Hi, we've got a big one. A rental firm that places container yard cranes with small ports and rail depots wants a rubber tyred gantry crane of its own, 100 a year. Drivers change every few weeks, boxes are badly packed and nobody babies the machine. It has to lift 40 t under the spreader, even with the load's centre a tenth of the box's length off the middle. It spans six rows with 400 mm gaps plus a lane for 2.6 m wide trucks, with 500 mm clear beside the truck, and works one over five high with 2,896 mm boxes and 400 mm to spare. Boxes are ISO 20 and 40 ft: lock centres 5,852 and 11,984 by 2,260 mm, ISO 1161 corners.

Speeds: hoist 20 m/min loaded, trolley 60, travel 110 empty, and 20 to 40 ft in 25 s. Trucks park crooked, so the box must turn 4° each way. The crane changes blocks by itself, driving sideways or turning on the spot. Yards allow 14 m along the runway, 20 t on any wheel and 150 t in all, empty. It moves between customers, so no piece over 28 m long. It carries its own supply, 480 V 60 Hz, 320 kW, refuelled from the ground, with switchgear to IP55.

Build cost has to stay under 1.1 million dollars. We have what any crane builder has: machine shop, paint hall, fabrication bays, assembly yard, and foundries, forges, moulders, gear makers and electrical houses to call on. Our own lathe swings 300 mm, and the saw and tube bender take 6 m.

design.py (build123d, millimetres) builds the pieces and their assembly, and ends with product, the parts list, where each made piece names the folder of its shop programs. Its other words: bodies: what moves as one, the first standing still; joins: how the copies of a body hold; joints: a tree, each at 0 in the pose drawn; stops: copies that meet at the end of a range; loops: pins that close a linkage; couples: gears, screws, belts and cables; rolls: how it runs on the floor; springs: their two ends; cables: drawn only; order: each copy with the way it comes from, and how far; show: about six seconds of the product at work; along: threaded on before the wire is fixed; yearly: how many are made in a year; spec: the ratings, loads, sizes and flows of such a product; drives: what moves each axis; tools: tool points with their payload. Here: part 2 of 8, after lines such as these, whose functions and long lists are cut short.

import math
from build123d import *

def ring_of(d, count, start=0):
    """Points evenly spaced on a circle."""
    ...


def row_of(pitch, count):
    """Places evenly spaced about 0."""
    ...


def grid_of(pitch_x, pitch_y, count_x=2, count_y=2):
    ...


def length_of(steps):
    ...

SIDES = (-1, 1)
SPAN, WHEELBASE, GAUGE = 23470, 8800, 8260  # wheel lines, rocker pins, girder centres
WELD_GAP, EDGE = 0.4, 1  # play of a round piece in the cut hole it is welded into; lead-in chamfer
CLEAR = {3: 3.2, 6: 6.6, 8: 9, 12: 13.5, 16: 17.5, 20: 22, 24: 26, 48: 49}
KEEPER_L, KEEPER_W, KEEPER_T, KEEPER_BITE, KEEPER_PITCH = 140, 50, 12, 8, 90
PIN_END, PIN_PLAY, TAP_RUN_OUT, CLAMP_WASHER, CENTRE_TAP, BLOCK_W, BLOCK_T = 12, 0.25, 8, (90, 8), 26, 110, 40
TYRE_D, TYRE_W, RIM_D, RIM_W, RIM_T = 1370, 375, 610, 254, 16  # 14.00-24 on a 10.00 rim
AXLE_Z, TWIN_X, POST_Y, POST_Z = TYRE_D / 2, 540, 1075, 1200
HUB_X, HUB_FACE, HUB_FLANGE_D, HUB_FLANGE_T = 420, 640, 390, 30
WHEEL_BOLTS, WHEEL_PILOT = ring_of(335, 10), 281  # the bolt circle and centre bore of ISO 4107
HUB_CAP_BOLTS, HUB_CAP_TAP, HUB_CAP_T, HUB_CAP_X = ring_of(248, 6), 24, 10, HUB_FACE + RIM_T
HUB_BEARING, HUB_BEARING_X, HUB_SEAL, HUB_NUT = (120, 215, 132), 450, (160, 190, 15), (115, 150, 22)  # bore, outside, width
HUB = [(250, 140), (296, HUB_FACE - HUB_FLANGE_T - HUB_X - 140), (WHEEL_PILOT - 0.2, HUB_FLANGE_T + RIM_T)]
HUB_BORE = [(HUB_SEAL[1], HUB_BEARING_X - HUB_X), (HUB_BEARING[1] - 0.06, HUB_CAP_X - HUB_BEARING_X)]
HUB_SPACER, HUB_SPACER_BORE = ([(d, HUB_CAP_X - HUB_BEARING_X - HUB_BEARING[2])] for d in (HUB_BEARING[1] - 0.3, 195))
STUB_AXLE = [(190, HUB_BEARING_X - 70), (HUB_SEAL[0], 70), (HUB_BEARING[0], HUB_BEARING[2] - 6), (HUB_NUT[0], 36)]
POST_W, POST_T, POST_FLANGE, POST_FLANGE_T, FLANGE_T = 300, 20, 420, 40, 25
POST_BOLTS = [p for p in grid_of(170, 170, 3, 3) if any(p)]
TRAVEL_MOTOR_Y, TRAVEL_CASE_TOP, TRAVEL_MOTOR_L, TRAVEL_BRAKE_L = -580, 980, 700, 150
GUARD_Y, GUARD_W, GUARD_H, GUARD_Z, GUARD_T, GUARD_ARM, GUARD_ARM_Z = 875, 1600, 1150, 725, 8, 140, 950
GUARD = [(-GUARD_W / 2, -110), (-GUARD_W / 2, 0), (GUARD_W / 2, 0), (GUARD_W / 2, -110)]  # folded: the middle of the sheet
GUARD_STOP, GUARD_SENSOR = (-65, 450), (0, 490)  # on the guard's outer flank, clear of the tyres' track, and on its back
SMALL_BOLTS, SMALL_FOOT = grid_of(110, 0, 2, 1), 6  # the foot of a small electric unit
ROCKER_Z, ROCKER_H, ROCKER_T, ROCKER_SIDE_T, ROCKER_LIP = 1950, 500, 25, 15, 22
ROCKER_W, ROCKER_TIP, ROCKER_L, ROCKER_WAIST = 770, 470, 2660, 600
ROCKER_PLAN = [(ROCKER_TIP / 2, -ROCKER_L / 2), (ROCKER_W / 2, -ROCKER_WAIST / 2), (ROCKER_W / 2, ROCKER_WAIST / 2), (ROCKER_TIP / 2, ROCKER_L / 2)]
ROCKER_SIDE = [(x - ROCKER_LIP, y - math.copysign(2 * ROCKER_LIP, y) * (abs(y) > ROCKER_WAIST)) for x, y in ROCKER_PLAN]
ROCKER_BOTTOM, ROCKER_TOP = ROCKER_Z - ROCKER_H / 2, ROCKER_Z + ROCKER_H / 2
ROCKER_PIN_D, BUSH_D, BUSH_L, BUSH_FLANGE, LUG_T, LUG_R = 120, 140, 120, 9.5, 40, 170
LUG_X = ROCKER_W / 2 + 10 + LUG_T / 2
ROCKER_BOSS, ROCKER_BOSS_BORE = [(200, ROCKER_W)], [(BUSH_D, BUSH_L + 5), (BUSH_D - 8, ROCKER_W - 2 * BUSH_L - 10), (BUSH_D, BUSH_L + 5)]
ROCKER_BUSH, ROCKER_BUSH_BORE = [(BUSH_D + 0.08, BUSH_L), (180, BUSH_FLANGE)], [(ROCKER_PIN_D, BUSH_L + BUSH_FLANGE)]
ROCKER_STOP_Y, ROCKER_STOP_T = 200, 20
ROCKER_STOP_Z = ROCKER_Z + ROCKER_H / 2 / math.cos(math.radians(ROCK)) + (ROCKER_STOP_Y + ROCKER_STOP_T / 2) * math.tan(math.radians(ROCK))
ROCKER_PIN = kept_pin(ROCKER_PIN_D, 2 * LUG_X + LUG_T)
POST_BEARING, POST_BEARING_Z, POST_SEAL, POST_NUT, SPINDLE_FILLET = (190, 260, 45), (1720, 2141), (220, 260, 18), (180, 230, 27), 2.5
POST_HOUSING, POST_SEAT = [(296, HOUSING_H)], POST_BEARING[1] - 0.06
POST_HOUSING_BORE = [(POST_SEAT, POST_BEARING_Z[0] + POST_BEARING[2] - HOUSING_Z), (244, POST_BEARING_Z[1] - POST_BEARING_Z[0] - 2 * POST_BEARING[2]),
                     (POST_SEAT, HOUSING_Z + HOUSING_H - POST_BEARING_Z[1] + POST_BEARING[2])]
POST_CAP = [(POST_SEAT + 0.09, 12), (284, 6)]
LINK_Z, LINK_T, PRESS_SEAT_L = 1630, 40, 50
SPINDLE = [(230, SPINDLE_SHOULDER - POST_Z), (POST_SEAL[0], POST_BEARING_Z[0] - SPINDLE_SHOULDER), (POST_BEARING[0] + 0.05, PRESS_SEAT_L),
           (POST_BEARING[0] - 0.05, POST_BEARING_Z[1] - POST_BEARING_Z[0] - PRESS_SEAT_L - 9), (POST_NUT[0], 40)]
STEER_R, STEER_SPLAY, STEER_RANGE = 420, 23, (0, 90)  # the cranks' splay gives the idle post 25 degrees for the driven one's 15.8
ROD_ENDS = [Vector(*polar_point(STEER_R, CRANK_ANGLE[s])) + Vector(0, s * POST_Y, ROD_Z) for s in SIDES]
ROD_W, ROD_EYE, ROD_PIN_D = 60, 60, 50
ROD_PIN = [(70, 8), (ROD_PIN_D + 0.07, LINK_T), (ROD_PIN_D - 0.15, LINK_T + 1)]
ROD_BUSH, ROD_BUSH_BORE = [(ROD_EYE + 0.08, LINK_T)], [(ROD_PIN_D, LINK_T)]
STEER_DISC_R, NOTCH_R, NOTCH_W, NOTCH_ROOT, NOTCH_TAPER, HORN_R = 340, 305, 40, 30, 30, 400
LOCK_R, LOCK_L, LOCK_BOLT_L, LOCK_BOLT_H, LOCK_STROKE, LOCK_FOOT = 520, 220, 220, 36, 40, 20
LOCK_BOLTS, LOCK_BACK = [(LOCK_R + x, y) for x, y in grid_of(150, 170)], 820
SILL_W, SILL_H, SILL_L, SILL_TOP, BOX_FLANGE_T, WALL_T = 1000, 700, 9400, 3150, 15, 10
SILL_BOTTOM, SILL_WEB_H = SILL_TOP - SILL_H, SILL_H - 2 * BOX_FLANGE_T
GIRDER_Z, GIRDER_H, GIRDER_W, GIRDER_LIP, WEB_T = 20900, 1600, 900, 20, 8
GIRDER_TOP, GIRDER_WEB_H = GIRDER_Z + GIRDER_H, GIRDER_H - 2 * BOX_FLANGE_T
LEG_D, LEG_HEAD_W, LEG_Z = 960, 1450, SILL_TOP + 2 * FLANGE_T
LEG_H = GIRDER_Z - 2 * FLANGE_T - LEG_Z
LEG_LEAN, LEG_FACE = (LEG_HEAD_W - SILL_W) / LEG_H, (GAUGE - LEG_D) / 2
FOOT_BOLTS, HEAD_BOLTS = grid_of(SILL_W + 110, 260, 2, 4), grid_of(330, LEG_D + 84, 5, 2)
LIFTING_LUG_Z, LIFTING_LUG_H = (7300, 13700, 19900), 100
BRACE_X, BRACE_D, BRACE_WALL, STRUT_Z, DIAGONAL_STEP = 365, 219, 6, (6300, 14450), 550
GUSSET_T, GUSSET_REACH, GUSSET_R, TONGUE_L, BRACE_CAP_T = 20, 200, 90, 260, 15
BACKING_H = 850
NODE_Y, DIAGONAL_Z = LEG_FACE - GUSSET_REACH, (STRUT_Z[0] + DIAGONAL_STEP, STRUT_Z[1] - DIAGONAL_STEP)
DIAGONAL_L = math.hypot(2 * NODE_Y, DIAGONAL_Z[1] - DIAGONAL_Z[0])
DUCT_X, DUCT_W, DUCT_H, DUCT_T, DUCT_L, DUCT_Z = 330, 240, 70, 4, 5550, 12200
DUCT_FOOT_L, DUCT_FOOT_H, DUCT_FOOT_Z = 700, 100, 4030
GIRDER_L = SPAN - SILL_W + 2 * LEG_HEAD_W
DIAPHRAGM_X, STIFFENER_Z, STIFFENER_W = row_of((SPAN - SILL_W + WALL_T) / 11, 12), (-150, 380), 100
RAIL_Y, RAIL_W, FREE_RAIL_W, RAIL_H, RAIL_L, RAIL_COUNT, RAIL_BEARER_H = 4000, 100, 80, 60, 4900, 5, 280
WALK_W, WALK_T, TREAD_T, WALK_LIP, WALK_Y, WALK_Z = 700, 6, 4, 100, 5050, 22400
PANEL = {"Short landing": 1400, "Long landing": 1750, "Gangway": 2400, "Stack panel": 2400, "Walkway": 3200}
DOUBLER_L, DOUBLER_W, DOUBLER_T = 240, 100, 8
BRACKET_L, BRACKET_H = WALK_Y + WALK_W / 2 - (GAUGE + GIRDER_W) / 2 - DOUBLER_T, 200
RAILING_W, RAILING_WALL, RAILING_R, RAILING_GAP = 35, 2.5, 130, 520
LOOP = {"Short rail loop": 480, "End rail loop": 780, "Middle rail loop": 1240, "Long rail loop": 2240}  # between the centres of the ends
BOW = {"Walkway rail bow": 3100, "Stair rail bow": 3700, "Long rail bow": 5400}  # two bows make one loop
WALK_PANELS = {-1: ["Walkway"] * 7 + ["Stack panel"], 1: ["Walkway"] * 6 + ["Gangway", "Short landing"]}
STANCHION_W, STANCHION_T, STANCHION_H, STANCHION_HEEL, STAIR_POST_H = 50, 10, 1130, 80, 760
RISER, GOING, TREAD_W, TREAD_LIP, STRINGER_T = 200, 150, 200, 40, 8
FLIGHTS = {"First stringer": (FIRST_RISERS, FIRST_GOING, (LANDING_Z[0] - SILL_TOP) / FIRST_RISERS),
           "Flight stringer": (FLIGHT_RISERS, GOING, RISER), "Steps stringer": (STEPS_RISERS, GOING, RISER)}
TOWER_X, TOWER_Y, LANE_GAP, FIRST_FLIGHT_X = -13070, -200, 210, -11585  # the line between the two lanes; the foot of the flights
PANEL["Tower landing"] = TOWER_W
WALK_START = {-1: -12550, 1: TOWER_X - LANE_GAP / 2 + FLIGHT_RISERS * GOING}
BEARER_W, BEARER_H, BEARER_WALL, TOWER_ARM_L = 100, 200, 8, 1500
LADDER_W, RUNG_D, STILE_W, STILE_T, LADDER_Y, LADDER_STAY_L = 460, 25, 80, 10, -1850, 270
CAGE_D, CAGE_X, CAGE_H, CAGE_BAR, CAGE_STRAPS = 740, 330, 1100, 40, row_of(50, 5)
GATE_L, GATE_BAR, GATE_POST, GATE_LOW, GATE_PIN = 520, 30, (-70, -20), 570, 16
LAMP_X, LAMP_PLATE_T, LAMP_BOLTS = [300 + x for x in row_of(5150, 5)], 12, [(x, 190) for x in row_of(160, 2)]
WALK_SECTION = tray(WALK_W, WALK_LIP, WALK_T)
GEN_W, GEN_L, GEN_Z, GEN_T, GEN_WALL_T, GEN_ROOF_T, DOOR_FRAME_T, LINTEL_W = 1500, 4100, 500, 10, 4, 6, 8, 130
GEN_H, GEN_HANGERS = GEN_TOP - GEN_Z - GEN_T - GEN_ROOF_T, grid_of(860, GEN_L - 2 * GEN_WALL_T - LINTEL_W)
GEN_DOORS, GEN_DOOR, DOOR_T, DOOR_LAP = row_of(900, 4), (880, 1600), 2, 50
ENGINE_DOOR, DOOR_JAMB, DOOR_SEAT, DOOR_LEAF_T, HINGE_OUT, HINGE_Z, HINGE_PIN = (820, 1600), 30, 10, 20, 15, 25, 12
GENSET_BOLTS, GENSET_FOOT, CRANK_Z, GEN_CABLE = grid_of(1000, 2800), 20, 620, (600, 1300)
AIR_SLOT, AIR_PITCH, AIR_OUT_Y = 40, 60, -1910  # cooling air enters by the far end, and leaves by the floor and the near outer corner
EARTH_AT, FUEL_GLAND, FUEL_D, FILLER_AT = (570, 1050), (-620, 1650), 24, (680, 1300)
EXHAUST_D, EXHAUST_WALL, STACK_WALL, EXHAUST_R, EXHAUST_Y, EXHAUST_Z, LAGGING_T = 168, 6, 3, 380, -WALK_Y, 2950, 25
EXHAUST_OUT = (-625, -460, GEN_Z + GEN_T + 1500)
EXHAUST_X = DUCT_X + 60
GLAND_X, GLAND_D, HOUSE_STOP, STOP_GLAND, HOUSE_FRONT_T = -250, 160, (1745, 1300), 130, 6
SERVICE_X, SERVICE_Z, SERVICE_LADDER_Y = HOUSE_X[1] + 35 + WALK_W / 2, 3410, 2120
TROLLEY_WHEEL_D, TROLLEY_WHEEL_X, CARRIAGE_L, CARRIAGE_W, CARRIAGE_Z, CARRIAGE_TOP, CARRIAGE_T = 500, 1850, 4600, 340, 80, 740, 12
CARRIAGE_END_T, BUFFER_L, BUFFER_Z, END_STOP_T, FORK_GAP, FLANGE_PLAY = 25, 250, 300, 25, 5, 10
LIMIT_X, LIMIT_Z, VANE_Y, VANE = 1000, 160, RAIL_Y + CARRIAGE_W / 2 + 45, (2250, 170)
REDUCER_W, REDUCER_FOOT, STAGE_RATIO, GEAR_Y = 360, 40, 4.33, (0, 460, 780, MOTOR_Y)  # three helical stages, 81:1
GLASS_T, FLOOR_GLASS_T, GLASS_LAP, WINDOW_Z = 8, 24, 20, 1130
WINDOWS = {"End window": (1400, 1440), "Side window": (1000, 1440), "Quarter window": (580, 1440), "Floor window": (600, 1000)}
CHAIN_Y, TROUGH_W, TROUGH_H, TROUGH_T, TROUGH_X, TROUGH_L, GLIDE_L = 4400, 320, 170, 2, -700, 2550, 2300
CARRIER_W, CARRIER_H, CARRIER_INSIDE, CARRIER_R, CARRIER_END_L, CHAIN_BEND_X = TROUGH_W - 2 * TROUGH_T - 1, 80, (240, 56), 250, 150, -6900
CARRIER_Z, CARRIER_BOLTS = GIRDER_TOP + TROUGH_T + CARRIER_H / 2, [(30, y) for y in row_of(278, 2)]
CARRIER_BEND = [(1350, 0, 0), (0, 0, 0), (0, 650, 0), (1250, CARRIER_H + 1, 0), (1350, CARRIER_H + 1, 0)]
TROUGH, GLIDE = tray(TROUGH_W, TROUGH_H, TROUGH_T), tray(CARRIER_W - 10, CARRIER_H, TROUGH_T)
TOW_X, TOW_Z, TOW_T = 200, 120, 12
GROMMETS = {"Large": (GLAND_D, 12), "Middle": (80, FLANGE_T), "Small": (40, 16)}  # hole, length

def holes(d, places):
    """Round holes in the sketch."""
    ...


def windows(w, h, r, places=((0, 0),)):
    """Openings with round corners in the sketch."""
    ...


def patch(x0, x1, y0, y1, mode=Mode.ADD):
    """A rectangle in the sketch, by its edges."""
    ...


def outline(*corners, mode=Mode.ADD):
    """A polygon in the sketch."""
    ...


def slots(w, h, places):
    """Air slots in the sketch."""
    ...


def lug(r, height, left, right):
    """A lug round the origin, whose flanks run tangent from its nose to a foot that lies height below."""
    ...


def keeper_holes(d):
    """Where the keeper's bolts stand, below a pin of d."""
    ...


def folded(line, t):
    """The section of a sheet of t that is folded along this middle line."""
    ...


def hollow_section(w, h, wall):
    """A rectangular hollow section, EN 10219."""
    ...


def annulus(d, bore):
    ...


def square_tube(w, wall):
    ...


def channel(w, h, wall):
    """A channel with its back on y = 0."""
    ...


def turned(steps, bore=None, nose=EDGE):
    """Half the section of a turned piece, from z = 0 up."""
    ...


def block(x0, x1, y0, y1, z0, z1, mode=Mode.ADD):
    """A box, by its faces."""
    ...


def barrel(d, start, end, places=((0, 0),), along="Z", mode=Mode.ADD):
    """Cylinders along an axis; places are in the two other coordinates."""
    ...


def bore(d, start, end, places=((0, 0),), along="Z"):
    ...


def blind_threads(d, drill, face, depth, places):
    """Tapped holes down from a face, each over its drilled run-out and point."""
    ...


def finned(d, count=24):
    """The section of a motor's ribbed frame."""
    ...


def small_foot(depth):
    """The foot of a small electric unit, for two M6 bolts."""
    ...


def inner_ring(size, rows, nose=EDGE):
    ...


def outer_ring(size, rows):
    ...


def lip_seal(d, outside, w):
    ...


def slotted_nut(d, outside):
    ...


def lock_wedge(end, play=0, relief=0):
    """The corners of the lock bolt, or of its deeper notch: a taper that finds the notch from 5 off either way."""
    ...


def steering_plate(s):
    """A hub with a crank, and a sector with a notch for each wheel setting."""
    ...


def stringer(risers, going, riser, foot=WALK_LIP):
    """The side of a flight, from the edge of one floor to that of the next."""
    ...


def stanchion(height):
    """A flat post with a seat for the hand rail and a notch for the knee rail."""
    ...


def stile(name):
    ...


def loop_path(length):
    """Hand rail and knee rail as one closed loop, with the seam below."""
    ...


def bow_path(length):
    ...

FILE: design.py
def gear_radii(stage):
    """Wheel and pinion of a stage of the hoist reducer, at their pitch circles."""
    centres = GEAR_Y[stage + 1] - GEAR_Y[stage]
    return centres * STAGE_RATIO / (STAGE_RATIO + 1) - 0.3, centres / (STAGE_RATIO + 1) - 0.3


def door_bolts(size):
    return grid_of(size[0] - DOOR_LAP, 0.6 * size[1])


def door_openings(size, places):
    windows(size[0] - 2 * DOOR_LAP, size[1] - 2 * DOOR_LAP, 30, [(x, 0) for x in places])
    holes(8, [(x + u, v) for x in places for u, v in door_bolts(size)])


def doorways(size, places):
    windows(size[0] - 2 * DOOR_JAMB, size[1] - 2 * DOOR_JAMB, 10, [(x, 0) for x in places])


def door_frame(w, h):
    """A frame with a seat for the seal, two hinge pins and a check for the open leaf."""
    x = -w / 2 - HINGE_OUT
    block(x - 25, w / 2 + 10, -h / 2 - 10, h / 2 + 10, 0, DOOR_SEAT)
    block(DOOR_JAMB - w / 2, w / 2 - DOOR_JAMB, DOOR_JAMB - h / 2, h / 2 - DOOR_JAMB, 0, DOOR_SEAT, Mode.SUBTRACT)
    block(x - 25, x + HINGE_Z - DOOR_SEAT - DOOR_LEAF_T, -30, 30, 0, HINGE_Z + 50)
    for y in row_of(0.7 * h, 2):
        barrel(HINGE_PIN, y - 50, y + 50, [(x, HINGE_Z)], "Y")
        for s in SIDES:
            block(x - 12, x + 12, y + s * 30.1, y + s * 55, 0, HINGE_Z + 8)


def door_leaf(w, h):
    """A leaf with two knuckles and a lever handle."""
    x = -w / 2 - HINGE_OUT
    block(-w / 2, w / 2, -h / 2, h / 2, DOOR_SEAT, DOOR_SEAT + DOOR_LEAF_T)
    barrel(30, DOOR_SEAT, 60, [(w / 2 - 70, 0)])
    block(w / 2 - 82, w / 2 - 58, -140, 0, 48, 60)
    for y in row_of(0.7 * h, 2):
        barrel(24, y - 30, y + 30, [(x, HINGE_Z)], "Y")
        block(x, -w / 2, y - 30, y + 30, HINGE_Z - 5, HINGE_Z + 5)
    bore(HINGE_PIN + 0.2, -h / 2, h / 2, [(x, HINGE_Z)], "Y")


def pane(name):
    w, h = WINDOWS[name]
    RectangleRounded(w + 2 * GLASS_LAP, h + 2 * GLASS_LAP, 60)


def start_of(path):
    """The plane square to a path's first leg."""
    return Plane(path[0], z_dir=Vector(path[1]) - Vector(path[0]))


def leg_room(z):
    """The clear width inside a leg, under a diaphragm at this height."""
    return SILL_W + LEG_LEAN * (z - WALL_T / 2 - LEG_Z) - 2 * WALL_T - 0.1


# ---------------------------------------------------------------- bogies
def make_rocker_top():
    """Cover plate of the rocker, widest at its pin."""
    with BuildPart() as piece:
        with BuildSketch():
            outline(*ROCKER_PLAN, *[(-x, -y) for x, y in ROCKER_PLAN])
            holes(POST_HOUSING[0][0] + WELD_GAP, [(0, s * POST_Y) for s in SIDES])
        extrude(amount=ROCKER_T / 2, both=True)
    return piece.part


def make_rocker_bottom():
    """Floor of the rocker, with a drain; the two steering locks hang under it."""
    with BuildPart() as piece:
        with BuildSketch():
            outline(*ROCKER_PLAN, *[(-x, -y) for x, y in ROCKER_PLAN])
            holes(POST_HOUSING[0][0] + WELD_GAP, [(0, s * POST_Y) for s in SIDES])
            holes(20, [(y, s * (POST_Y - x)) for s in SIDES for x, y in LOCK_BOLTS])
            holes(30, [(0, 0)])
        extrude(amount=ROCKER_T / 2, both=True)
    return piece.part


def make_rocker_side():
    """Web of the rocker, kinked either side of the boss."""
    with BuildPart() as piece:
        with BuildSketch():
            folded(ROCKER_SIDE, ROCKER_SIDE_T)
        extrude(amount=(ROCKER_H - 2 * ROCKER_T) / 2, both=True)
        bore(ROCKER_BOSS[0][0] + WELD_GAP, 0, ROCKER_W, along="X")
    return piece.part


def make_rocker_end():
    """Closes the rocker."""
    with BuildPart() as piece:
        with BuildSketch():
            Rectangle(ROCKER_TIP - ROCKER_LIP, ROCKER_H - 2 * ROCKER_T)
        extrude(amount=ROCKER_SIDE_T / 2, both=True)
    return piece.part


def make_rocker_boss():
    """Carries the two bushes of the rocker pin; their seats are finished in the welded rocker."""
    with BuildPart() as piece:
        with BuildSketch(Plane.XZ):
            turned(ROCKER_BOSS, ROCKER_BOSS_BORE)
        revolve(axis=Axis.Z)
    return piece.part


def make_rocker_bush():
    """Flanged bush, pressed into the boss, whose relief is packed with grease."""
    # Grease grooves and nipples are left off
    with BuildPart() as piece:
        with BuildSketch(Plane.XZ):
            turned(ROCKER_BUSH, ROCKER_BUSH_BORE)
        revolve(axis=Axis.Z)
    return piece.part


def make_rocker_pin():
    """Carries a corner of the crane in double shear."""
    with BuildPart() as piece:
        with BuildSketch(Plane.XZ):
            turned(ROCKER_PIN)
        revolve(axis=Axis.Z)
    return piece.part


def make_keeper_plate():
    """Lies in a pin's groove and keeps it in."""
    with BuildPart() as piece:
        with BuildSketch():
            RectangleRounded(KEEPER_L, KEEPER_W, 6)
            holes(CLEAR[12], grid_of(KEEPER_PITCH, 0, 2, 1))
        extrude(amount=KEEPER_T / 2, both=True)
    return piece.part


def make_post_housing():
    """Seats for two taper roller bearings 32938, finished in the welded rocker."""
    with BuildPart() as piece:
        with BuildSketch(Plane.XZ):
            turned(POST_HOUSING, POST_HOUSING_BORE)
        revolve(axis=Axis.Z)
    return piece.part


def make_post_cap():
    """Pressed into the housing over the lock nut."""
    with BuildPart() as piece:
        with BuildSketch(Plane.XZ):
            turned(POST_CAP)
        revolve(axis=Axis.Z)
    return piece.part


def make_post_bearing_cone():
    """Inner ring with its rollers."""
    with BuildPart() as piece:
        with BuildSketch(Plane.XZ):
            inner_ring(POST_BEARING, 1, SPINDLE_FILLET + 0.5)
        revolve(axis=Axis.Z)
    return piece.part


def make_post_bearing_cup():
    """Outer ring."""
    with BuildPart() as piece:
        with BuildSketch(Plane.XZ):
            outer_ring(POST_BEARING, 1)
        revolve(axis=Axis.Z)
    return piece.part


def make_post_seal():
    """Sits on the spindle, under the lower cone; its lip runs in the housing and keeps the grease in."""
    r, lip, w = POST_SEAL[0] / 2, POST_SEAT / 2, POST_SEAL[2]
    with BuildPart() as piece:
        with BuildSketch(Plane.XZ):
            outline((r, 0), (r, w), (r + 3, w), (r + 3, 3), (lip - 6, 3), (lip - 4, w - 3), (lip, w - 3), (lip, w - 5), (lip - 3, 0))
        revolve(axis=Axis.Z)
    return piece.part


def make_post_nut():
    """Sets the play of the post bearings."""
    with BuildPart() as piece:
        with BuildSketch():
            slotted_nut(*POST_NUT[:2])
        extrude(amount=POST_NUT[2])
    return piece.part


def make_steering_spindle():
    """King pin of quenched and tempered steel, ground after its plates are welded on. The lower cone is shrunk on against a filleted shoulder; the upper one slides on."""
    with BuildPart() as piece:
        with BuildSketch(Plane.XZ):
            turned(SPINDLE)
            fillet(vertices().sort_by_distance((SPINDLE[2][0] / 2, length_of(SPINDLE[:2])))[0], SPINDLE_FILLET)
        revolve(axis=Axis.Z)
    return piece.part


def make_post_flange():
    """Joins the driven spindle to the wheel reducer."""
    with BuildPart() as piece:
        with BuildSketch():
            RectangleRounded(POST_FLANGE, POST_FLANGE, 30)
            holes(SPINDLE[0][0] + WELD_GAP, [(0, 0)])
            holes(CLEAR[24], POST_BOLTS)
        extrude(amount=POST_FLANGE_T / 2, both=True)
    return piece.part


def make_post_head():
    """Joins the idle spindle to its post."""
    with BuildPart() as piece:
        with BuildSketch():
            RectangleRounded(POST_W + 50, POST_W + 90, 20)
            holes(SPINDLE[0][0] + WELD_GAP, [(0, 0)])
        extrude(amount=POST_FLANGE_T / 2, both=True)
    return piece.part


def make_post_cheek():
    """Side of the idle post, round a stub axle."""
    with BuildPart() as piece:
        with BuildSketch():
            patch(-POST_W / 2 - POST_T, POST_W / 2 + POST_T, 0, POST_Z - AXLE_Z)
            Circle(POST_W / 2 + POST_T)
            holes(STUB_AXLE[0][0] + WELD_GAP, [(0, 0)])
        extrude(amount=POST_T / 2, both=True)
    return piece.part


def make_post_web():
    """Front and back of the idle post."""
    with BuildPart() as piece:
        with BuildSketch():
            Rectangle(POST_W - 2 * POST_T, POST_Z - AXLE_Z)
        extrude(amount=POST_T / 2, both=True)
    return piece.part


def make_stub_axle():
    """Seal land, bearing seat and thread of an idle wheel."""
    with BuildPart() as piece:
        with BuildSketch(Plane.XZ):
            turned(STUB_AXLE)
        revolve(axis=Axis.Z)
    return piece.part


def make_wheel_hub():
    """Hub of an idle wheel; its nose centres the rim."""
    with BuildPart() as piece:
        with BuildSketch(Plane.XZ):
            turned(HUB, HUB_BORE)
        revolve(axis=Axis.Z)
        blind_threads(12, 10.25, length_of(HUB), HUB_CAP_TAP, HUB_CAP_BOLTS)
    return piece.part


def make_hub_flange():
    """Welded against the hub's shoulder; takes the ten wheel bolts."""
    with BuildPart() as piece:
        with BuildSketch():
            annulus(HUB_FLANGE_D, HUB[-1][0] + WELD_GAP)
            holes(24, WHEEL_BOLTS)
        extrude(amount=HUB_FLANGE_T / 2, both=True)
    return piece.part


def make_hub_spacer():
    """Lies between the bearing's cup and the cap."""
    with BuildPart() as piece:
        with BuildSketch(Plane.XZ):
            turned(HUB_SPACER, HUB_SPACER_BORE)
        revolve(axis=Axis.Z)
    return piece.part


def make_hub_cap():
    """Closes the hub and keeps the bearing in it."""
    with BuildPart() as piece:
        with BuildSketch():
            Circle(WHEEL_PILOT / 2 - 2)
            holes(CLEAR[12], HUB_CAP_BOLTS)
        extrude(amount=HUB_CAP_T / 2, both=True)
    return piece.part


def make_hub_bearing_cone():
    """Inner rings with their rollers."""
    with BuildPart() as piece:
        with BuildSketch(Plane.XZ):
            inner_ring(HUB_BEARING, 2)
        revolve(axis=Axis.Z)
    return piece.part


def make_hub_bearing_cup():
    """Outer ring."""
    with BuildPart() as piece:
        with BuildSketch(Plane.XZ):
            outer_ring(HUB_BEARING, 2)
        revolve(axis=Axis.Z)
    return piece.part


def make_hub_seal():
    """Runs on the stub axle."""
    with BuildPart() as piece:
        with BuildSketch(Plane.XZ):
            lip_seal(*HUB_SEAL)
        revolve(axis=Axis.Z)
    return piece.part


def make_hub_nut():
    """Clamps the hub bearing on the axle."""
    with BuildPart() as piece:
        with BuildSketch():
            slotted_nut(*HUB_NUT[:2])
        extrude(amount=HUB_NUT[2])
    return piece.part


def make_rim():
    """Disc wheel with ten holes, centred by its bore."""
    seat = HUB_FACE - TWIN_X
    with BuildPart() as piece:
        barrel(RIM_D, -RIM_W / 2, RIM_W / 2)
        for s in SIDES:
            barrel(RIM_D + 70, s * RIM_W / 2, s * (RIM_W / 2 + 14))
        bore(RIM_D - 20, -RIM_W, RIM_W)
        barrel(RIM_D - 10, seat, seat + RIM_T)
        bore(WHEEL_PILOT, seat, seat + RIM_T)
        bore(CLEAR[24], seat, seat + RIM_T, WHEEL_BOLTS)
        bore(60, seat, seat + RIM_T, ring_of(490, 5, 18))
    return piece.part


def make_tyre():
    """Ribbed port tyre."""
    r, bead, half = TYRE_D / 2, RIM_D / 2, TYRE_W / 2
    grooves = [p for z in row_of(90, 3) for p in ((r, z - 8), (r - 20, z - 6), (r - 20, z + 6), (r, z + 8))]
    wall = [(bead, RIM_W / 2), (bead + 40, RIM_W / 2), (bead + 90, half - 15), (bead + 130, half), (r - 95, half), (r - 35, half - 25), (r, half - 55)]
    chamber = [(bead, 100), (r - 60, half - 40)]
    with BuildPart() as piece:
        with BuildSketch(Plane.XZ):
            outline(*[(x, -z) for x, z in wall], *grooves, *wall[::-1], *chamber, *[(x, -z) for x, z in chamber[::-1]])
        revolve(axis=Axis.Z)
    return piece.part


def make_wheel_reducer():
    """Case between the twin tyres, with a neck for the spindle's flange."""
    with BuildPart() as piece:
        block(-230, 230, TRAVEL_MOTOR_Y - 220, 280, 400, TRAVEL_CASE_TOP)
        chamfer(piece.edges().filter_by(Axis.X).group_by(Axis.Z)[0], 160)
        block(-POST_FLANGE / 2, POST_FLANGE / 2, -POST_FLANGE / 2, POST_FLANGE / 2, TRAVEL_CASE_TOP, POST_Z)
        barrel(340, -TWIN_X, TWIN_X, [(0, AXLE_Z)], "X")
        bore(200, -TWIN_X, TWIN_X, [(0, AXLE_Z)], "X")
        bore(480, -POST_W / 2, POST_W / 2, [(0, AXLE_Z)], "X")
        bore(24, POST_Z - 50, POST_Z, POST_BOLTS)
    return piece.part


def make_wheel_flange():
    """Output of the wheel reducer; one is driven and its twin runs free."""
    with BuildPart() as piece:
        barrel(199.9, 3, HUB_FACE)
        barrel(460, 30, POST_W / 2 - 0.1)
        barrel(HUB[1][0], TWIN_X + 0.1, HUB_FACE)
        barrel(HUB_FLANGE_D, HUB_FACE - HUB_FLANGE_T, HUB_FACE)
        barrel(HUB[-1][0], HUB_FACE, HUB_CAP_X + HUB_CAP_T)
        chamfer(piece.edges().group_by(Axis.Z)[-1], 5)
        bore(24, HUB_FACE - HUB_FLANGE_T, HUB_FACE, WHEEL_BOLTS)
    return piece.part


def make_travel_motor():
    """Upright motor with its terminal box."""
    with BuildPart() as piece:
        with BuildSketch():
            finned(390)
        extrude(amount=TRAVEL_MOTOR_L)
        barrel(400, 0, 25)
        block(-90, 90, -270, -150, 380, 580)
    return piece.part


def make_travel_brake():
    """Spring-applied brake, with the encoder on top."""
    with BuildPart() as piece:
        barrel(320, 0, TRAVEL_BRAKE_L)
        barrel(100, TRAVEL_BRAKE_L, TRAVEL_BRAKE_L + 80)
    return piece.part


def make_steering_plate():
    """Crank and lock sector of the driven post, with two horns that stop on the drawn bolt."""
    with BuildPart() as piece:
        with BuildSketch():
            steering_plate(-1)
            with Locations(*[Rot(0, 0, 90 - a) * Pos(HORN_R - 50, -s * NOTCH_W) for s, a in zip(SIDES, STEER_RANGE)]):
                Rectangle(100, NOTCH_W)
        extrude(amount=LINK_T / 2, both=True)
    return piece.part


def make_idle_steering_plate():
    """Crank and lock sector of the idle post."""
    with BuildPart() as piece:
        with BuildSketch():
            steering_plate(1)
        extrude(amount=LINK_T / 2, both=True)
    return piece.part


def make_track_rod():
    """Turns the idle post with the driven one; its eyes are bored to suit its bogie, with both locks home."""
    centres = (ROD_ENDS[1] - ROD_ENDS[0]).length
    with BuildPart() as piece:
        with BuildSketch():
            Rectangle(centres, ROD_W)
            with GridLocations(centres, 0, 2, 1):
                annulus(110, ROD_EYE)
        extrude(amount=LINK_T / 2, both=True)
    return piece.part


def make_rod_bush():
    """Pressed into an eye of the track rod."""
    with BuildPart() as piece:
        with BuildSketch(Plane.XZ):
            turned(ROD_BUSH, ROD_BUSH_BORE)
        revolve(axis=Axis.Z)
    return piece.part


def make_rod_pin():
    """Pressed into a crank from above, down to its head; a washer and a bolt keep the rod on it."""
    with BuildPart() as piece:
        with BuildSketch(Plane.XZ):
            turned(ROD_PIN)
        revolve(axis=Axis.Z)
        blind_threads(16, 14, length_of(ROD_PIN), CENTRE_TAP, [(0, 0)])
    return piece.part


def make_lock_actuator():
    """Hangs under the rocker, between the posts."""
    level, half = LINK_Z - ROCKER_BOTTOM, LOCK_BOLT_H / 2 + 0.1
    with BuildPart() as piece:
        block(LOCK_R - LOCK_L / 2, LOCK_R + LOCK_L / 2, -55, 55, level - 40, 0)
        block(LOCK_R - LOCK_L / 2, LOCK_R + LOCK_L / 2, -115, 115, -LOCK_FOOT, 0)
        barrel(90, LOCK_R, LOCK_BACK, [(0, -50)], "X")
        block(0, NOTCH_R + LOCK_BOLT_L + LOCK_STROKE, -NOTCH_W / 2, NOTCH_W / 2, level - half, level + half, Mode.SUBTRACT)
        bore(CLEAR[20], -LOCK_FOOT, 0, LOCK_BOLTS)
    return piece.part


def make_lock_bolt():
    """Its spring drives the taper home in a notch; the actuator draws it."""
    with BuildPart() as piece:
        with BuildSketch(Plane.XY.offset(LINK_Z - ROCKER_BOTTOM)):
            outline(*lock_wedge(NOTCH_R + LOCK_BOLT_L, 0.1))
        extrude(amount=LOCK_BOLT_H / 2, both=True)
    return piece.part


def make_guard_arm():
    """Holds the wheel guard, between the twin tyres."""
    with BuildPart() as piece:
        with BuildSketch():
            hollow_section(GUARD_ARM, 2 * GUARD_ARM, 6)
        extrude(amount=(GUARD_Y - (POST_W + GUARD_T) / 2) / 2, both=True)
    return piece.part


def make_wheel_guard():
    """Pushes aside what stands before the tyres."""
    with BuildPart() as piece:
        with BuildSketch():
            folded(GUARD, GUARD_T)
        extrude(amount=GUARD_H / 2, both=True)
        bore(6, -GUARD_T, GUARD_T, [(GUARD_SENSOR[0] + u, GUARD_SENSOR[1]) for u, _ in SMALL_BOLTS], "Y")
        bore(6, -GUARD_W, GUARD_W, [(GUARD_STOP[0], GUARD_STOP[1] + u) for u, _ in SMALL_BOLTS], "X")
        bore(30, -GUARD_T, GUARD_T, [GUARD_SENSOR], "Y")
    return piece.part


def make_stop_button():
    """Two-channel stop button in its box."""
    with BuildPart() as piece:
        small_foot(80)
        block(-40, 40, -40, 40, 0, 60)
        barrel(28, 60, 75)
        barrel(40, 75, 92)
    return piece.part


def make_obstacle_sensor():
    """Looks through the guard."""
    with BuildPart() as piece:
        small_foot(70)
        block(-35, 35, -35, 35, 0, 80)
    return piece.part


# ---------------------------------------------------------------- sill beams, legs and braces
def make_sill_flange():
    """Top or bottom of a sill beam."""
    with BuildPart() as piece:
        with BuildSketch():
            Rectangle(SILL_W + 2 * WALL_T, SILL_L)
        extrude(amount=BOX_FLANGE_T / 2, both=True)
    return piece.part


def make_sill_web():
    """Side of a sill beam."""
    with BuildPart() as piece:
        with BuildSketch():
            Rectangle(SILL_L, SILL_WEB_H)
        extrude(amount=WALL_T / 2, both=True)
    return piece.part


def make_sill_diaphragm():
    """Stands under each wall of a leg, and between."""
    with BuildPart() as piece:
        with BuildSketch():
            Rectangle(SILL_W - 2 * WALL_T, SILL_WEB_H)
            chamfer(vertices(), 30)
            windows(450, 300, 100)
        extrude(amount=WALL_T / 2, both=True)
    return piece.part


def make_sill_end():
    """Closes the sill; the hole drains it."""
    with BuildPart() as piece:
        with BuildSketch():
            Rectangle(SILL_W - 2 * WALL_T, SILL_WEB_H)
            holes(20, [(0, 30 - SILL_WEB_H / 2)])
        extrude(amount=WALL_T / 2, both=True)
    return piece.part


def make_rocker_lug():
    """Hangs under the sill and takes the rocker pin."""
    with BuildPart() as piece:
        with BuildSketch():
            lug(LUG_R, SILL_BOTTOM - ROCKER_Z, -900, (SILL_L - WHEELBASE) / 2 - 20)
            holes(ROCKER_PIN_D, [(0, 0)])
            holes(12, keeper_holes(ROCKER_PIN_D))
        extrude(amount=LUG_T / 2, both=True)
    return piece.part


def make_rocker_stop():
    """Braces the lugs, and stops the rocker."""
    with BuildPart() as piece:
        with BuildSketch():
            Rectangle(2 * LUG_X - LUG_T, SILL_BOTTOM - ROCKER_STOP_Z)
        extrude(amount=ROCKER_STOP_T / 2, both=True)
    return piece.part


def make_foot_flange():
    """One half of the bolted joint between sill and leg."""
    with BuildPart() as piece:
        with BuildSketch():
            RectangleRounded(SILL_W + 200, LEG_D + 80, 25)
            windows(SILL_W - 240, LEG_D - 240, 80)
            holes(CLEAR[24], FOOT_BOLTS)
        extrude(amount=FLANGE_T / 2, both=True)
    return piece.part


def make_head_flange():
    """One half of the bolted joint between leg and girder."""
    with BuildPart() as piece:
        with BuildSketch():
            RectangleRounded(LEG_HEAD_W + 60, LEG_D + 160, 25)
            windows(LEG_HEAD_W - 240, LEG_D - 300, 80)
            holes(CLEAR[24], HEAD_BOLTS)
        extrude(amount=FLANGE_T / 2, both=True)
    return piece.part


def make_leg_side():
    """Tapered wall of a leg."""
    with BuildPart() as piece:
        with BuildSketch():
            outline((-SILL_W / 2, 0), (SILL_W / 2, 0), (LEG_HEAD_W - SILL_W / 2, LEG_H), (-SILL_W / 2, LEG_H))
        extrude(amount=WALL_T / 2, both=True)
    return piece.part


def make_leg_inner_wall():
    """Stands plumb, toward the stack."""
    with BuildPart() as piece:
        with BuildSketch():
            Rectangle(LEG_D - 2 * WALL_T, LEG_H)
            holes(20, [(0, 30 - LEG_H / 2)])
        extrude(amount=WALL_T / 2, both=True)
    return piece.part


def make_leg_outer_wall():
    """Leans outward."""
    with BuildPart() as piece:
        with BuildSketch():
            Rectangle(LEG_D - 2 * WALL_T, LEG_H * math.hypot(1, LEG_LEAN) - WALL_T * LEG_LEAN)
        extrude(amount=WALL_T / 2, both=True)
    return piece.part


def make_lower_leg_diaphragm():
    """Backs the lower strut."""
    with BuildPart() as piece:
        with BuildSketch():
            Rectangle(leg_room(STRUT_Z[0]), LEG_D - 2 * WALL_T)
            chamfer(vertices(), 30)
            windows(600, 500, 200)
        extrude(amount=WALL_T / 2, both=True)
    return piece.part


def make_upper_leg_diaphragm():
    """Backs the upper strut."""
    with BuildPart() as piece:
        with BuildSketch():
            Rectangle(leg_room(STRUT_Z[1]), LEG_D - 2 * WALL_T)
            chamfer(vertices(), 30)
            windows(600, 500, 200)
        extrude(amount=WALL_T / 2, both=True)
    return piece.part


def make_lifting_lug():
    """For raising and guying a leg."""
    with BuildPart() as piece:
        with BuildSketch():
            lug(80, LIFTING_LUG_H, -170, 170)
            holes(60, [(0, 0)])
        extrude(amount=GUSSET_T / 2, both=True)
    return piece.part


def make_gusset():
    """Takes the end of a brace."""
    with BuildPart() as piece:
        with BuildSketch():
            lug(GUSSET_R, GUSSET_REACH, -190, 190)
            holes(CLEAR[48], [(0, 0)])
        extrude(amount=GUSSET_T / 2, both=True)
    return piece.part


def make_gusset_backing():
    """Stands in a leg right behind a diagonal's gusset, from wall to wall and on to the diaphragm."""
    with BuildPart() as piece:
        with BuildSketch():
            Rectangle(LEG_D - 2 * WALL_T, BACKING_H)
            holes(400, [(0, 0)])
        extrude(amount=WALL_T / 2, both=True)
    return piece.part


def make_brace_tongue():
    """The eye of a brace."""
    with BuildPart() as piece:
        with BuildSketch():
            lug(GUSSET_R - 10, TONGUE_L, -100, 100)
            holes(CLEAR[48], [(0, 0)])
        extrude(amount=GUSSET_T / 2, both=True)
    return piece.part


def make_brace_cap():
    """Closes a brace's tube, with a vent."""
    with BuildPart() as piece:
        with BuildSketch():
            Circle(BRACE_D / 2 + 12)
            holes(16, [(60, 0)])
        extrude(amount=BRACE_CAP_T / 2, both=True)
    return piece.part


def make_strut_tube():
    """Half of a level strut."""
    # Two lengths are butt welded, since the saw takes 6 m
    with BuildPart() as piece:
        with BuildSketch():
            annulus(BRACE_D, BRACE_D - 2 * BRACE_WALL)
        extrude(amount=(NODE_Y - TONGUE_L - BRACE_CAP_T) / 2, both=True)
    return piece.part


def make_diagonal_tube():
    """Half of a diagonal."""
    with BuildPart() as piece:
        with BuildSketch():
            annulus(BRACE_D, BRACE_D - 2 * BRACE_WALL)
        extrude(amount=(DIAGONAL_L / 2 - TONGUE_L - BRACE_CAP_T) / 2, both=True)
    return piece.part


def make_cable_duct():
    """Leads the cables up a leg."""
    with BuildPart() as piece:
        with BuildSketch():
            channel(DUCT_W, DUCT_H, DUCT_T)
        extrude(amount=DUCT_L / 2, both=True)
    return piece.part


def make_duct_foot():
    """Covers the cables where they leave the near left duct."""
    with BuildPart() as piece:
        with BuildSketch():
            channel(DUCT_W + 10, DUCT_FOOT_H, DUCT_T)
        extrude(amount=DUCT_FOOT_L / 2, both=True)
    return piece.part


# ---------------------------------------------------------------- girders
def make_girder_flange():
    """Top or bottom of a girder."""
    with BuildPart() as piece:
        with BuildSketch():
            Rectangle(GIRDER_L, GIRDER_W + 2 * GIRDER_LIP)
        extrude(amount=BOX_FLANGE_T / 2, both=True)
    return piece.part


def make_girder_web():
    """Side of a girder."""
    with BuildPart() as piece:
        with BuildSketch():
            Rectangle(GIRDER_L, GIRDER_WEB_H)
        extrude(amount=WEB_T / 2, both=True)
    return piece.part


def make_web_stiffener():
    """Runs the length of a web, through the diaphragms."""
    with BuildPart() as piece:
        with BuildSketch():
            Rectangle(GIRDER_L - 400, STIFFENER_W)
        extrude(amount=WEB_T / 2, both=True)
    return piece.part


def make_girder_diaphragm():
    """Keeps the box square and carries the rail; notched for stiffeners and rail bearer."""
    inside, track = GIRDER_W - 2 * WEB_T, RAIL_Y - GAUGE / 2
    with BuildPart() as piece:
        with BuildSketch():
            Rectangle(inside, GIRDER_WEB_H)
            chamfer(vertices(), 30)
            windows(450, 800, 200, [(0, -100)])
            windows(2 * STIFFENER_W + 30, 40, 12, [(s * inside / 2, z) for s in SIDES for z in STIFFENER_Z])
            patch(*[track + s * (BOX_FLANGE_T + WELD_GAP) / 2 for s in SIDES], GIRDER_WEB_H / 2 - RAIL_BEARER_H, GIRDER_WEB_H, Mode.SUBTRACT)
        extrude(amount=WEB_T / 2, both=True)
    return piece.part


def make_girder_end():
    """Closing plate, with a drain."""
    with BuildPart() as piece:
        with BuildSketch():
            Rectangle(GIRDER_W - 2 * WEB_T, GIRDER_WEB_H)
            holes(20, [(0, 30 - GIRDER_WEB_H / 2)])
        extrude(amount=WEB_T / 2, both=True)
    return piece.part


def make_rail_bearer():
    with BuildPart() as piece:
        with BuildSketch():
            Rectangle(RAIL_COUNT * RAIL_L, RAIL_BEARER_H)
        extrude(amount=BOX_FLANGE_T / 2, both=True)
    return piece.part


def make_guide_rail():
    """One length of the near rail, which guides the wheels between their flanges."""
    with BuildPart() as piece:
        with BuildSketch():
            Rectangle(RAIL_W, RAIL_H)
        extrude(amount=RAIL_L / 2, both=True)
    return piece.part


def make_free_rail():
    """One length of the far rail, on which the wheels float as the girders spread."""
    with BuildPart() as piece:
        with BuildSketch():
            Rectangle(FREE_RAIL_W, RAIL_H)
        extrude(amount=RAIL_L / 2, both=True)
    return piece.part


def make_end_stop():
    """Straddles the rail and meets a buffer."""
    with BuildPart() as piece:
        with BuildSketch():
            patch(-150, 150, DOUBLER_T - RAIL_H, BUFFER_Z + 150)
            patch(-RAIL_W / 2, RAIL_W / 2, -RAIL_H, 0, Mode.SUBTRACT)
        extrude(amount=END_STOP_T / 2, both=True)
    return piece.part

def make_end_stop_rib():
    """Backs the end stop on the rail."""
    with BuildPart() as piece:
        with BuildSketch():
            outline((0, 0), (400, 0), (400, 40), (40, BUFFER_Z + 90), (0, BUFFER_Z + 90))
        extrude(amount=GUSSET_T / 2, both=True)
    return piece.part


def make_limit_vane():
    """Stands beside the rail at each end, for the trolley's limit switches."""
    with BuildPart() as piece:
        with BuildSketch():
            Rectangle(*VANE)
        extrude(amount=WALL_T / 2, both=True)
    return piece.part


def make_chain_trough():
    """Guides the energy chain along the far girder."""
    with BuildPart() as piece:
        with BuildSketch():
            folded(TROUGH, TROUGH_T)
        extrude(amount=TROUGH_L / 2, both=True)
    return piece.part


def make_glide_bridge():
    """Carries the chain's upper run past the fixed end; the cables lie under it."""
    with BuildPart() as piece:
        with BuildSketch():
            folded(GLIDE, TROUGH_T)
        extrude(amount=GLIDE_L / 2, both=True)
    return piece.part


def make_chain_anchor():
    """Tapped pad for the chain's fixed end."""
    with BuildPart() as piece:
        with BuildSketch():
            patch(-CARRIER_END_L, 70, *row_of(CARRIER_W - 10, 2))
            holes(8, CARRIER_BOLTS)
        extrude(amount=TOW_T / 2, both=True)
    return piece.part


def make_tow_plate():
    """Stands out from the far end carriage, and takes the chain's moving end along."""
    root = RAIL_Y + CARRIAGE_W / 2 - CHAIN_Y
    with BuildPart() as piece:
        with BuildSketch():
            outline((-CARRIER_END_L, CARRIER_W / 2), (-CARRIER_END_L - 80, root), (150, root), (70, CARRIER_W / 2))
            holes(8, CARRIER_BOLTS)
        extrude(amount=TOW_T / 2, both=True)
    return piece.part


def make_energy_chain_bend():
    """Rolls along the trough at half the trolley's speed."""
    # Drawn without its single links, and the two straight runs, whose lengths change, as their side bands
    with BuildPart() as piece:
        with BuildLine():
            FilletPolyline(*CARRIER_BEND, radius=CARRIER_R)
        with BuildSketch(Plane(CARRIER_BEND[0], x_dir=(0, 0, 1), z_dir=(-1, 0, 0))):
            RectangleRounded(CARRIER_W, CARRIER_H, 6)
            Rectangle(*CARRIER_INSIDE, mode=Mode.SUBTRACT)
        sweep()
    return piece.part


def make_energy_chain_end():
    """Bracket that clamps the cables."""
    with BuildPart() as piece:
        block(-CARRIER_END_L, 0, -CARRIER_W / 2, CARRIER_W / 2, 0, CARRIER_H)
        block(0, 60, -CARRIER_W / 2, CARRIER_W / 2, 0, SMALL_FOOT)
        with Locations((-CARRIER_END_L / 2, 0, CARRIER_H / 2)):
            Box(CARRIER_END_L, *CARRIER_INSIDE, mode=Mode.SUBTRACT)
        bore(CLEAR[8], 0, SMALL_FOOT, CARRIER_BOLTS)
    return piece.part


# ---------------------------------------------------------------- walkways, stairs and railings
def make_walkway():
    """Panel along a girder; its lips stand up as toe boards."""
    with BuildPart() as piece:
        with BuildSketch():
            folded(WALK_SECTION, WALK_T)
        extrude(amount=PANEL["Walkway"] / 2, both=True)
    return piece.part


def make_gangway():
    """Leads back from the head of one flight to the foot of the next."""
    with BuildPart() as piece:
        with BuildSketch():
            folded(WALK_SECTION, WALK_T)
        extrude(amount=PANEL["Gangway"] / 2, both=True)
    return piece.part


def make_stack_panel():
    """Last panel of the near walkway; the exhaust stack passes through it, behind the end rail."""
    middle = WALK_START[-1] + sum(PANEL[name] for name in WALK_PANELS[-1]) - PANEL["Stack panel"] / 2
    with BuildPart() as piece:
        with BuildSketch():
            folded(WALK_SECTION, WALK_T)
        extrude(amount=PANEL["Stack panel"] / 2, both=True)
        bore(EXHAUST_D + 20, -WALK_T, 0, [(0, middle - SPAN / 2 - EXHAUST_X)], "Y")
    return piece.part


def make_tower_landing():
    """Spans both lanes of the stair tower."""
    with BuildPart() as piece:
        with BuildSketch():
            folded(WALK_SECTION, WALK_T)
        extrude(amount=PANEL["Tower landing"] / 2, both=True)
    return piece.part


def make_long_landing():
    """Leads round the far leg, and along the cab."""
    with BuildPart() as piece:
        with BuildSketch():
            folded(WALK_SECTION, WALK_T)
        extrude(amount=PANEL["Long landing"] / 2, both=True)
    return piece.part


def make_short_landing():
    """Boarding and service platform."""
    with BuildPart() as piece:
        with BuildSketch():
            folded(WALK_SECTION, WALK_T)
        extrude(amount=PANEL["Short landing"] / 2, both=True)
    return piece.part


def make_doubler():
    """Keeps a fitting's weld off the plating of a girder or leg."""
    with BuildPart() as piece:
        with BuildSketch():
            RectangleRounded(DOUBLER_L, DOUBLER_W, 20)
        extrude(amount=DOUBLER_T / 2, both=True)
    return piece.part


def make_walkway_bracket():
    """Cantilever under a walkway or landing."""
    with BuildPart() as piece:
        with BuildSketch():
            outline((0, 0), (0, -BRACKET_H), (BRACKET_L, -50), (BRACKET_L, 0))
        extrude(amount=WALL_T / 2, both=True)
    return piece.part


def make_service_bracket():
    """Stands on the right sill's web, under the service walkway."""
    web, edge, lip, top = SILL_W / 2, SERVICE_X + WALK_W / 2, SERVICE_Z - WALK_LIP, SERVICE_Z - WALK_T
    with BuildPart() as piece:
        with BuildSketch():
            outline((web, SILL_BOTTOM + 40), (edge, SILL_TOP - 300), (edge, lip), (edge - 20, lip), (edge - 20, top), (edge - WALK_W + 20, top), (edge - WALK_W + 20, lip),
                    (web + 40, lip - 60), (web + 40, SILL_TOP - 40), (web, SILL_TOP - 40))
            holes(260, [((web + edge) / 2 + 20, SILL_TOP - 80)])
        extrude(amount=WALL_T / 2, both=True)
    return piece.part


def make_tower_arm():
    """Lies against the far leg and reaches out to a bearer."""
    with BuildPart() as piece:
        with BuildSketch():
            hollow_section(BEARER_W, BEARER_H, BEARER_WALL)
        extrude(amount=TOWER_ARM_L / 2, both=True)
    return piece.part


def make_tower_bearer():
    """Stands out from the far leg and carries one floor of the stairs."""
    with BuildPart() as piece:
        with BuildSketch():
            hollow_section(BEARER_W, BEARER_H, BEARER_WALL)
        extrude(amount=(LEG_FACE - BEARER_W - TOWER_Y + WALK_W) / 2, both=True)
    return piece.part


def make_short_bearer():
    """Carries a single landing."""
    with BuildPart() as piece:
        with BuildSketch():
            hollow_section(BEARER_W, BEARER_H, BEARER_WALL)
        extrude(amount=(LEG_FACE - BEARER_W - TOWER_Y - PANEL["Gangway"]) / 2, both=True)
    return piece.part


def make_first_stringer():
    """Side of the long flight that starts on the sill."""
    with BuildPart() as piece:
        with BuildSketch():
            stringer(*FLIGHTS["First stringer"], foot=0)
        extrude(amount=STRINGER_T / 2, both=True)
    return piece.part


def make_flight_stringer():
    """Side of a flight of the tower."""
    with BuildPart() as piece:
        with BuildSketch():
            stringer(*FLIGHTS["Flight stringer"])
        extrude(amount=STRINGER_T / 2, both=True)
    return piece.part


def make_steps_stringer():
    """Side of a short flight."""
    with BuildPart() as piece:
        with BuildSketch():
            stringer(*FLIGHTS["Steps stringer"])
        extrude(amount=STRINGER_T / 2, both=True)
    return piece.part


def make_tread():
    """Step, sawn from a rolled channel."""
    with BuildPart() as piece:
        with BuildSketch():
            channel(TREAD_W, TREAD_LIP, TREAD_T)
        extrude(amount=(WALK_W - 2 * STRINGER_T) / 2, both=True)
    return piece.part


def make_stanchion():
    """Post of a level railing, with a heel that spreads its moment into the floor."""
    with BuildPart() as piece:
        with BuildSketch():
            stanchion(STANCHION_H)
            outline((-STANCHION_HEEL, 0), (0, 0), (0, 2 * STANCHION_HEEL), (-STANCHION_HEEL, 15))
        extrude(amount=STANCHION_T / 2, both=True)
    return piece.part


def make_stair_post():
    """Stands square to a stringer."""
    with BuildPart() as piece:
        with BuildSketch():
            stanchion(STAIR_POST_H)
        extrude(amount=STANCHION_T / 2, both=True)
    return piece.part


def make_short_rail_loop():
    """Closes the end of a walkway."""
    path = loop_path(LOOP["Short rail loop"])
    with BuildPart() as piece:
        with BuildLine():
            FilletPolyline(*path, radius=RAILING_R)
        with BuildSketch(start_of(path)):
            square_tube(RAILING_W, RAILING_WALL)
        sweep()
    return piece.part


def make_end_rail_loop():
    """Closes the end of a girder."""
    path = loop_path(LOOP["End rail loop"])
    with BuildPart() as piece:
        with BuildLine():
            FilletPolyline(*path, radius=RAILING_R)
        with BuildSketch(start_of(path)):
            square_tube(RAILING_W, RAILING_WALL)
        sweep()
    return piece.part


def make_middle_rail_loop():
    """Guards a landing."""
    path = loop_path(LOOP["Middle rail loop"])
    with BuildPart() as piece:
        with BuildLine():
            FilletPolyline(*path, radius=RAILING_R)
        with BuildSketch(start_of(path)):
            square_tube(RAILING_W, RAILING_WALL)
        sweep()
    return piece.part


def make_long_rail_loop():
    """Guards a gangway."""
    path = loop_path(LOOP["Long rail loop"])
    with BuildPart() as piece:
        with BuildLine():
            FilletPolyline(*path, radius=RAILING_R)
        with BuildSketch(start_of(path)):
            square_tube(RAILING_W, RAILING_WALL)
        sweep()
    return piece.part


def make_stair_rail_bow():
    """Half the railing of a flight."""
    path = bow_path(BOW["Stair rail bow"])
    with BuildPart() as piece:
        with BuildLine():
            FilletPolyline(*path, radius=RAILING_R)
        with BuildSketch(start_of(path)):
            square_tube(RAILING_W, RAILING_WALL)
        sweep()
    return piece.part


def make_walkway_rail_bow():
    """Half the railing of a walkway panel."""
    path = bow_path(BOW["Walkway rail bow"])
    with BuildPart() as piece:
        with BuildLine():
            FilletPolyline(*path, radius=RAILING_R)
        with BuildSketch(start_of(path)):
            square_tube(RAILING_W, RAILING_WALL)
        sweep()
    return piece.part


def make_long_rail_bow():
    """Half the railing of the first flight."""
    path = bow_path(BOW["Long rail bow"])
    with BuildPart() as piece:
        with BuildLine():
            FilletPolyline(*path, radius=RAILING_R)
        with BuildSketch(start_of(path)):
            square_tube(RAILING_W, RAILING_WALL)
        sweep()
    return piece.part


def make_ladder_stile():
    """Side of a ladder from the ground."""
    with BuildPart() as piece:
        with BuildSketch():
            stile("Ladder stile")
        extrude(amount=STILE_T / 2, both=True)
    return piece.part


def make_cab_ladder_stile():
    """Side of each of the two ladders from the cab to the deck."""
    with BuildPart() as piece:
        with BuildSketch():
            stile("Cab ladder stile")
        extrude(amount=STILE_T / 2, both=True)
    return piece.part


def make_ladder_rung():
    """Welded through both stiles."""
    with BuildPart() as piece:
        with BuildSketch():
            Circle(RUNG_D / 2)
        extrude(amount=(LADDER_W + STILE_T) / 2, both=True)
    return piece.part


def make_ladder_stay():
    """Holds a stile off the sill's web."""
    with BuildPart() as piece:
        with BuildSketch():
            Rectangle(LADDER_STAY_L, STILE_W)
        extrude(amount=GUSSET_T / 2, both=True)
    return piece.part


def make_cage_hoop():
    """Hoop of a ladder's cage, notched for the straps."""
    with BuildPart() as piece:
        with BuildSketch():
            annulus(CAGE_D + 2 * CAGE_BAR, CAGE_D)
            patch(-CAGE_D, 0, *row_of(LADDER_W + STILE_T, 2), Mode.SUBTRACT)
            slots(2 * TREAD_T, CAGE_BAR + WELD_GAP, [Rot(0, 0, angle) * Pos(CAGE_D / 2) for angle in CAGE_STRAPS])
        extrude(amount=WALK_T / 2, both=True)
    return piece.part


def make_cage_strap():
    """Joins the hoops."""
    with BuildPart() as piece:
        with BuildSketch():
            Rectangle(CAGE_BAR, CAGE_H)
        extrude(amount=TREAD_T / 2, both=True)
    return piece.part


def make_gate_post():
    """Carries the hinge, and stops the gate both ways."""
    half = GATE_BAR / 2
    with BuildPart() as piece:
        block(*GATE_POST, -25, 25, 0, STANCHION_H)
        for z in (GATE_LOW, STANCHION_H):
            block(GATE_POST[0], half, -half, half, z - 20, z)
        barrel(GATE_PIN, GATE_LOW - 20, STANCHION_H)
        block(GATE_POST[0], 50, -25, -half, STANCHION_H - 50, STANCHION_H)
        block(-25, -half, -25, 40, STANCHION_H - 50, STANCHION_H)
    return piece.part


def make_gate_leaf():
    """Opens only toward the floor that it guards."""
    low, high = GATE_LOW + 0.1, STANCHION_H - 20.1
    with BuildPart() as piece:
        block(GATE_BAR, GATE_L, -GATE_BAR / 2, GATE_BAR / 2, low, high)
        block(0, GATE_BAR, -10, 10, low, high)
        block(0, GATE_L - GATE_BAR, -GATE_BAR, GATE_BAR, low + GATE_BAR, high - GATE_BAR, Mode.SUBTRACT)
        barrel(GATE_BAR - 1, low, high)
        bore(GATE_PIN + 0.2, low, high)
    return piece.part


def make_lamp_plate():
    """Stands on a toe board and carries a floodlight."""
    with BuildPart() as piece:
        with BuildSketch():
            patch(-120, 120, 0, 230)
            holes(12, LAMP_BOLTS)
        extrude(amount=LAMP_PLATE_T / 2, both=True)
    return piece.part


def make_floodlight():
    """Wedge-shaped housing that shines down."""
    with BuildPart() as piece:
        with BuildSketch(Plane.YZ):
            outline((-60, 40), (130, 40), (150, 250), (-10, 620), (-60, 620))
        extrude(amount=300, both=True)
        block(-110, 110, 0, 220, 0, LAMP_PLATE_T)
        block(-60, 60, 10, 110, 0, 50)
        bore(CLEAR[12], 0, LAMP_PLATE_T, LAMP_BOLTS)
    return piece.part


def make_anemometer():
    """Stands at the end of the near girder."""
    with BuildPart() as piece:
        block(-110, 110, 0, 220, 0, LAMP_PLATE_T)
        barrel(50, 20, 1800, [(0, 30)], "Y")
        barrel(160, 1800, 1950, [(0, 30)], "Y")
        bore(CLEAR[12], 0, LAMP_PLATE_T, LAMP_BOLTS)
    return piece.part


# ---------------------------------------------------------------- generator and electrical house
def make_tapped_block():
    """Gives an M24 bolt its full thread on thin plate."""
    with BuildPart() as piece:
        with BuildSketch():
            RectangleRounded(BLOCK_W, BLOCK_W, 15)
            holes(24, [(0, 0)])
        extrude(amount=BLOCK_T / 2, both=True)
    return piece.part


def make_generator_floor():
    """Carries the generating set."""
    with BuildPart() as piece:
        with BuildSketch():
            Rectangle(GEN_W, GEN_L)
            holes(CLEAR[16], GENSET_BOLTS)
            slots(AIR_SLOT, 240, [(x, AIR_OUT_Y + 20) for x in row_of(AIR_PITCH, 24)])
        extrude(amount=GEN_T / 2, both=True)
    return piece.part


def make_generator_roof():
    """Clamped by the four hanger bolts, so that it comes off for the set to be lifted out; exhaust, fuel and cables pass beside the sill."""
    with BuildPart() as piece:
        with BuildSketch():
            Rectangle(GEN_W, GEN_L)
            holes(CLEAR[24], GEN_HANGERS)
            holes(GLAND_D, [GEN_CABLE])
            holes(EXHAUST_D + 20, [EXHAUST_OUT[:2]])
            holes(GROMMETS["Small"][0], [(FUEL_GLAND[0], s * FUEL_GLAND[1]) for s in SIDES])
        extrude(amount=GEN_ROOF_T / 2, both=True)
    return piece.part


def make_generator_lintel():
    """Tops an end wall, and takes two hanger bolts."""
    with BuildPart() as piece:
        with BuildSketch():
            Rectangle(GEN_W - 2 * DOOR_FRAME_T, LINTEL_W)
            holes(CLEAR[24], [(x, 0) for x, y in GEN_HANGERS if y > 0])
        extrude(amount=FLANGE_T / 2, both=True)
    return piece.part


def make_generator_end():
    """End wall before the radiator, slotted only along its outer edge."""
    with BuildPart() as piece:
        with BuildSketch():
            Rectangle(GEN_W - 2 * DOOR_FRAME_T, GEN_H)
            slots(200, AIR_SLOT, [(510, z) for z in row_of(AIR_PITCH, 29)])
        extrude(amount=GEN_WALL_T / 2, both=True)
    return piece.part


def make_generator_intake():
    """Far end wall, with a square metre of slots for the cooling air."""
    with BuildPart() as piece:
        with BuildSketch():
            Rectangle(GEN_W - 2 * DOOR_FRAME_T, GEN_H)
            slots(580, AIR_SLOT, grid_of(640, AIR_PITCH, 2, 25))
        extrude(amount=GEN_WALL_T / 2, both=True)
    return piece.part


def make_generator_side():
    """Frame for four bolted panels, toward the stack."""
    with BuildPart() as piece:
        with BuildSketch():
            Rectangle(GEN_L, GEN_H)
            door_openings(GEN_DOOR, GEN_DOORS)
        extrude(amount=DOOR_FRAME_T / 2, both=True)
    return piece.part


def make_generator_front():
    """Frame for four hinged doors."""
    with BuildPart() as piece:
        with BuildSketch():
            Rectangle(GEN_L, GEN_H)
            doorways(ENGINE_DOOR, GEN_DOORS)
            slots(190, AIR_SLOT, [(AIR_OUT_Y - 20, z) for z in row_of(AIR_PITCH, 29)])
        extrude(amount=DOOR_FRAME_T / 2, both=True)
    return piece.part


def make_generator_door():
    """Bolted panel."""
    with BuildPart() as piece:
        with BuildSketch():
            RectangleRounded(*GEN_DOOR, 20)
            holes(CLEAR[8], door_bolts(GEN_DOOR))
        extrude(amount=DOOR_T / 2, both=True)
    return piece.part


def make_engine_door_frame():
    """Welded on the generator's front."""
    with BuildPart() as piece:
        door_frame(*ENGINE_DOOR)
    return piece.part


def make_engine_door():
    """Opens from the ground."""
    with BuildPart() as piece:
        door_leaf(*ENGINE_DOOR)
    return piece.part
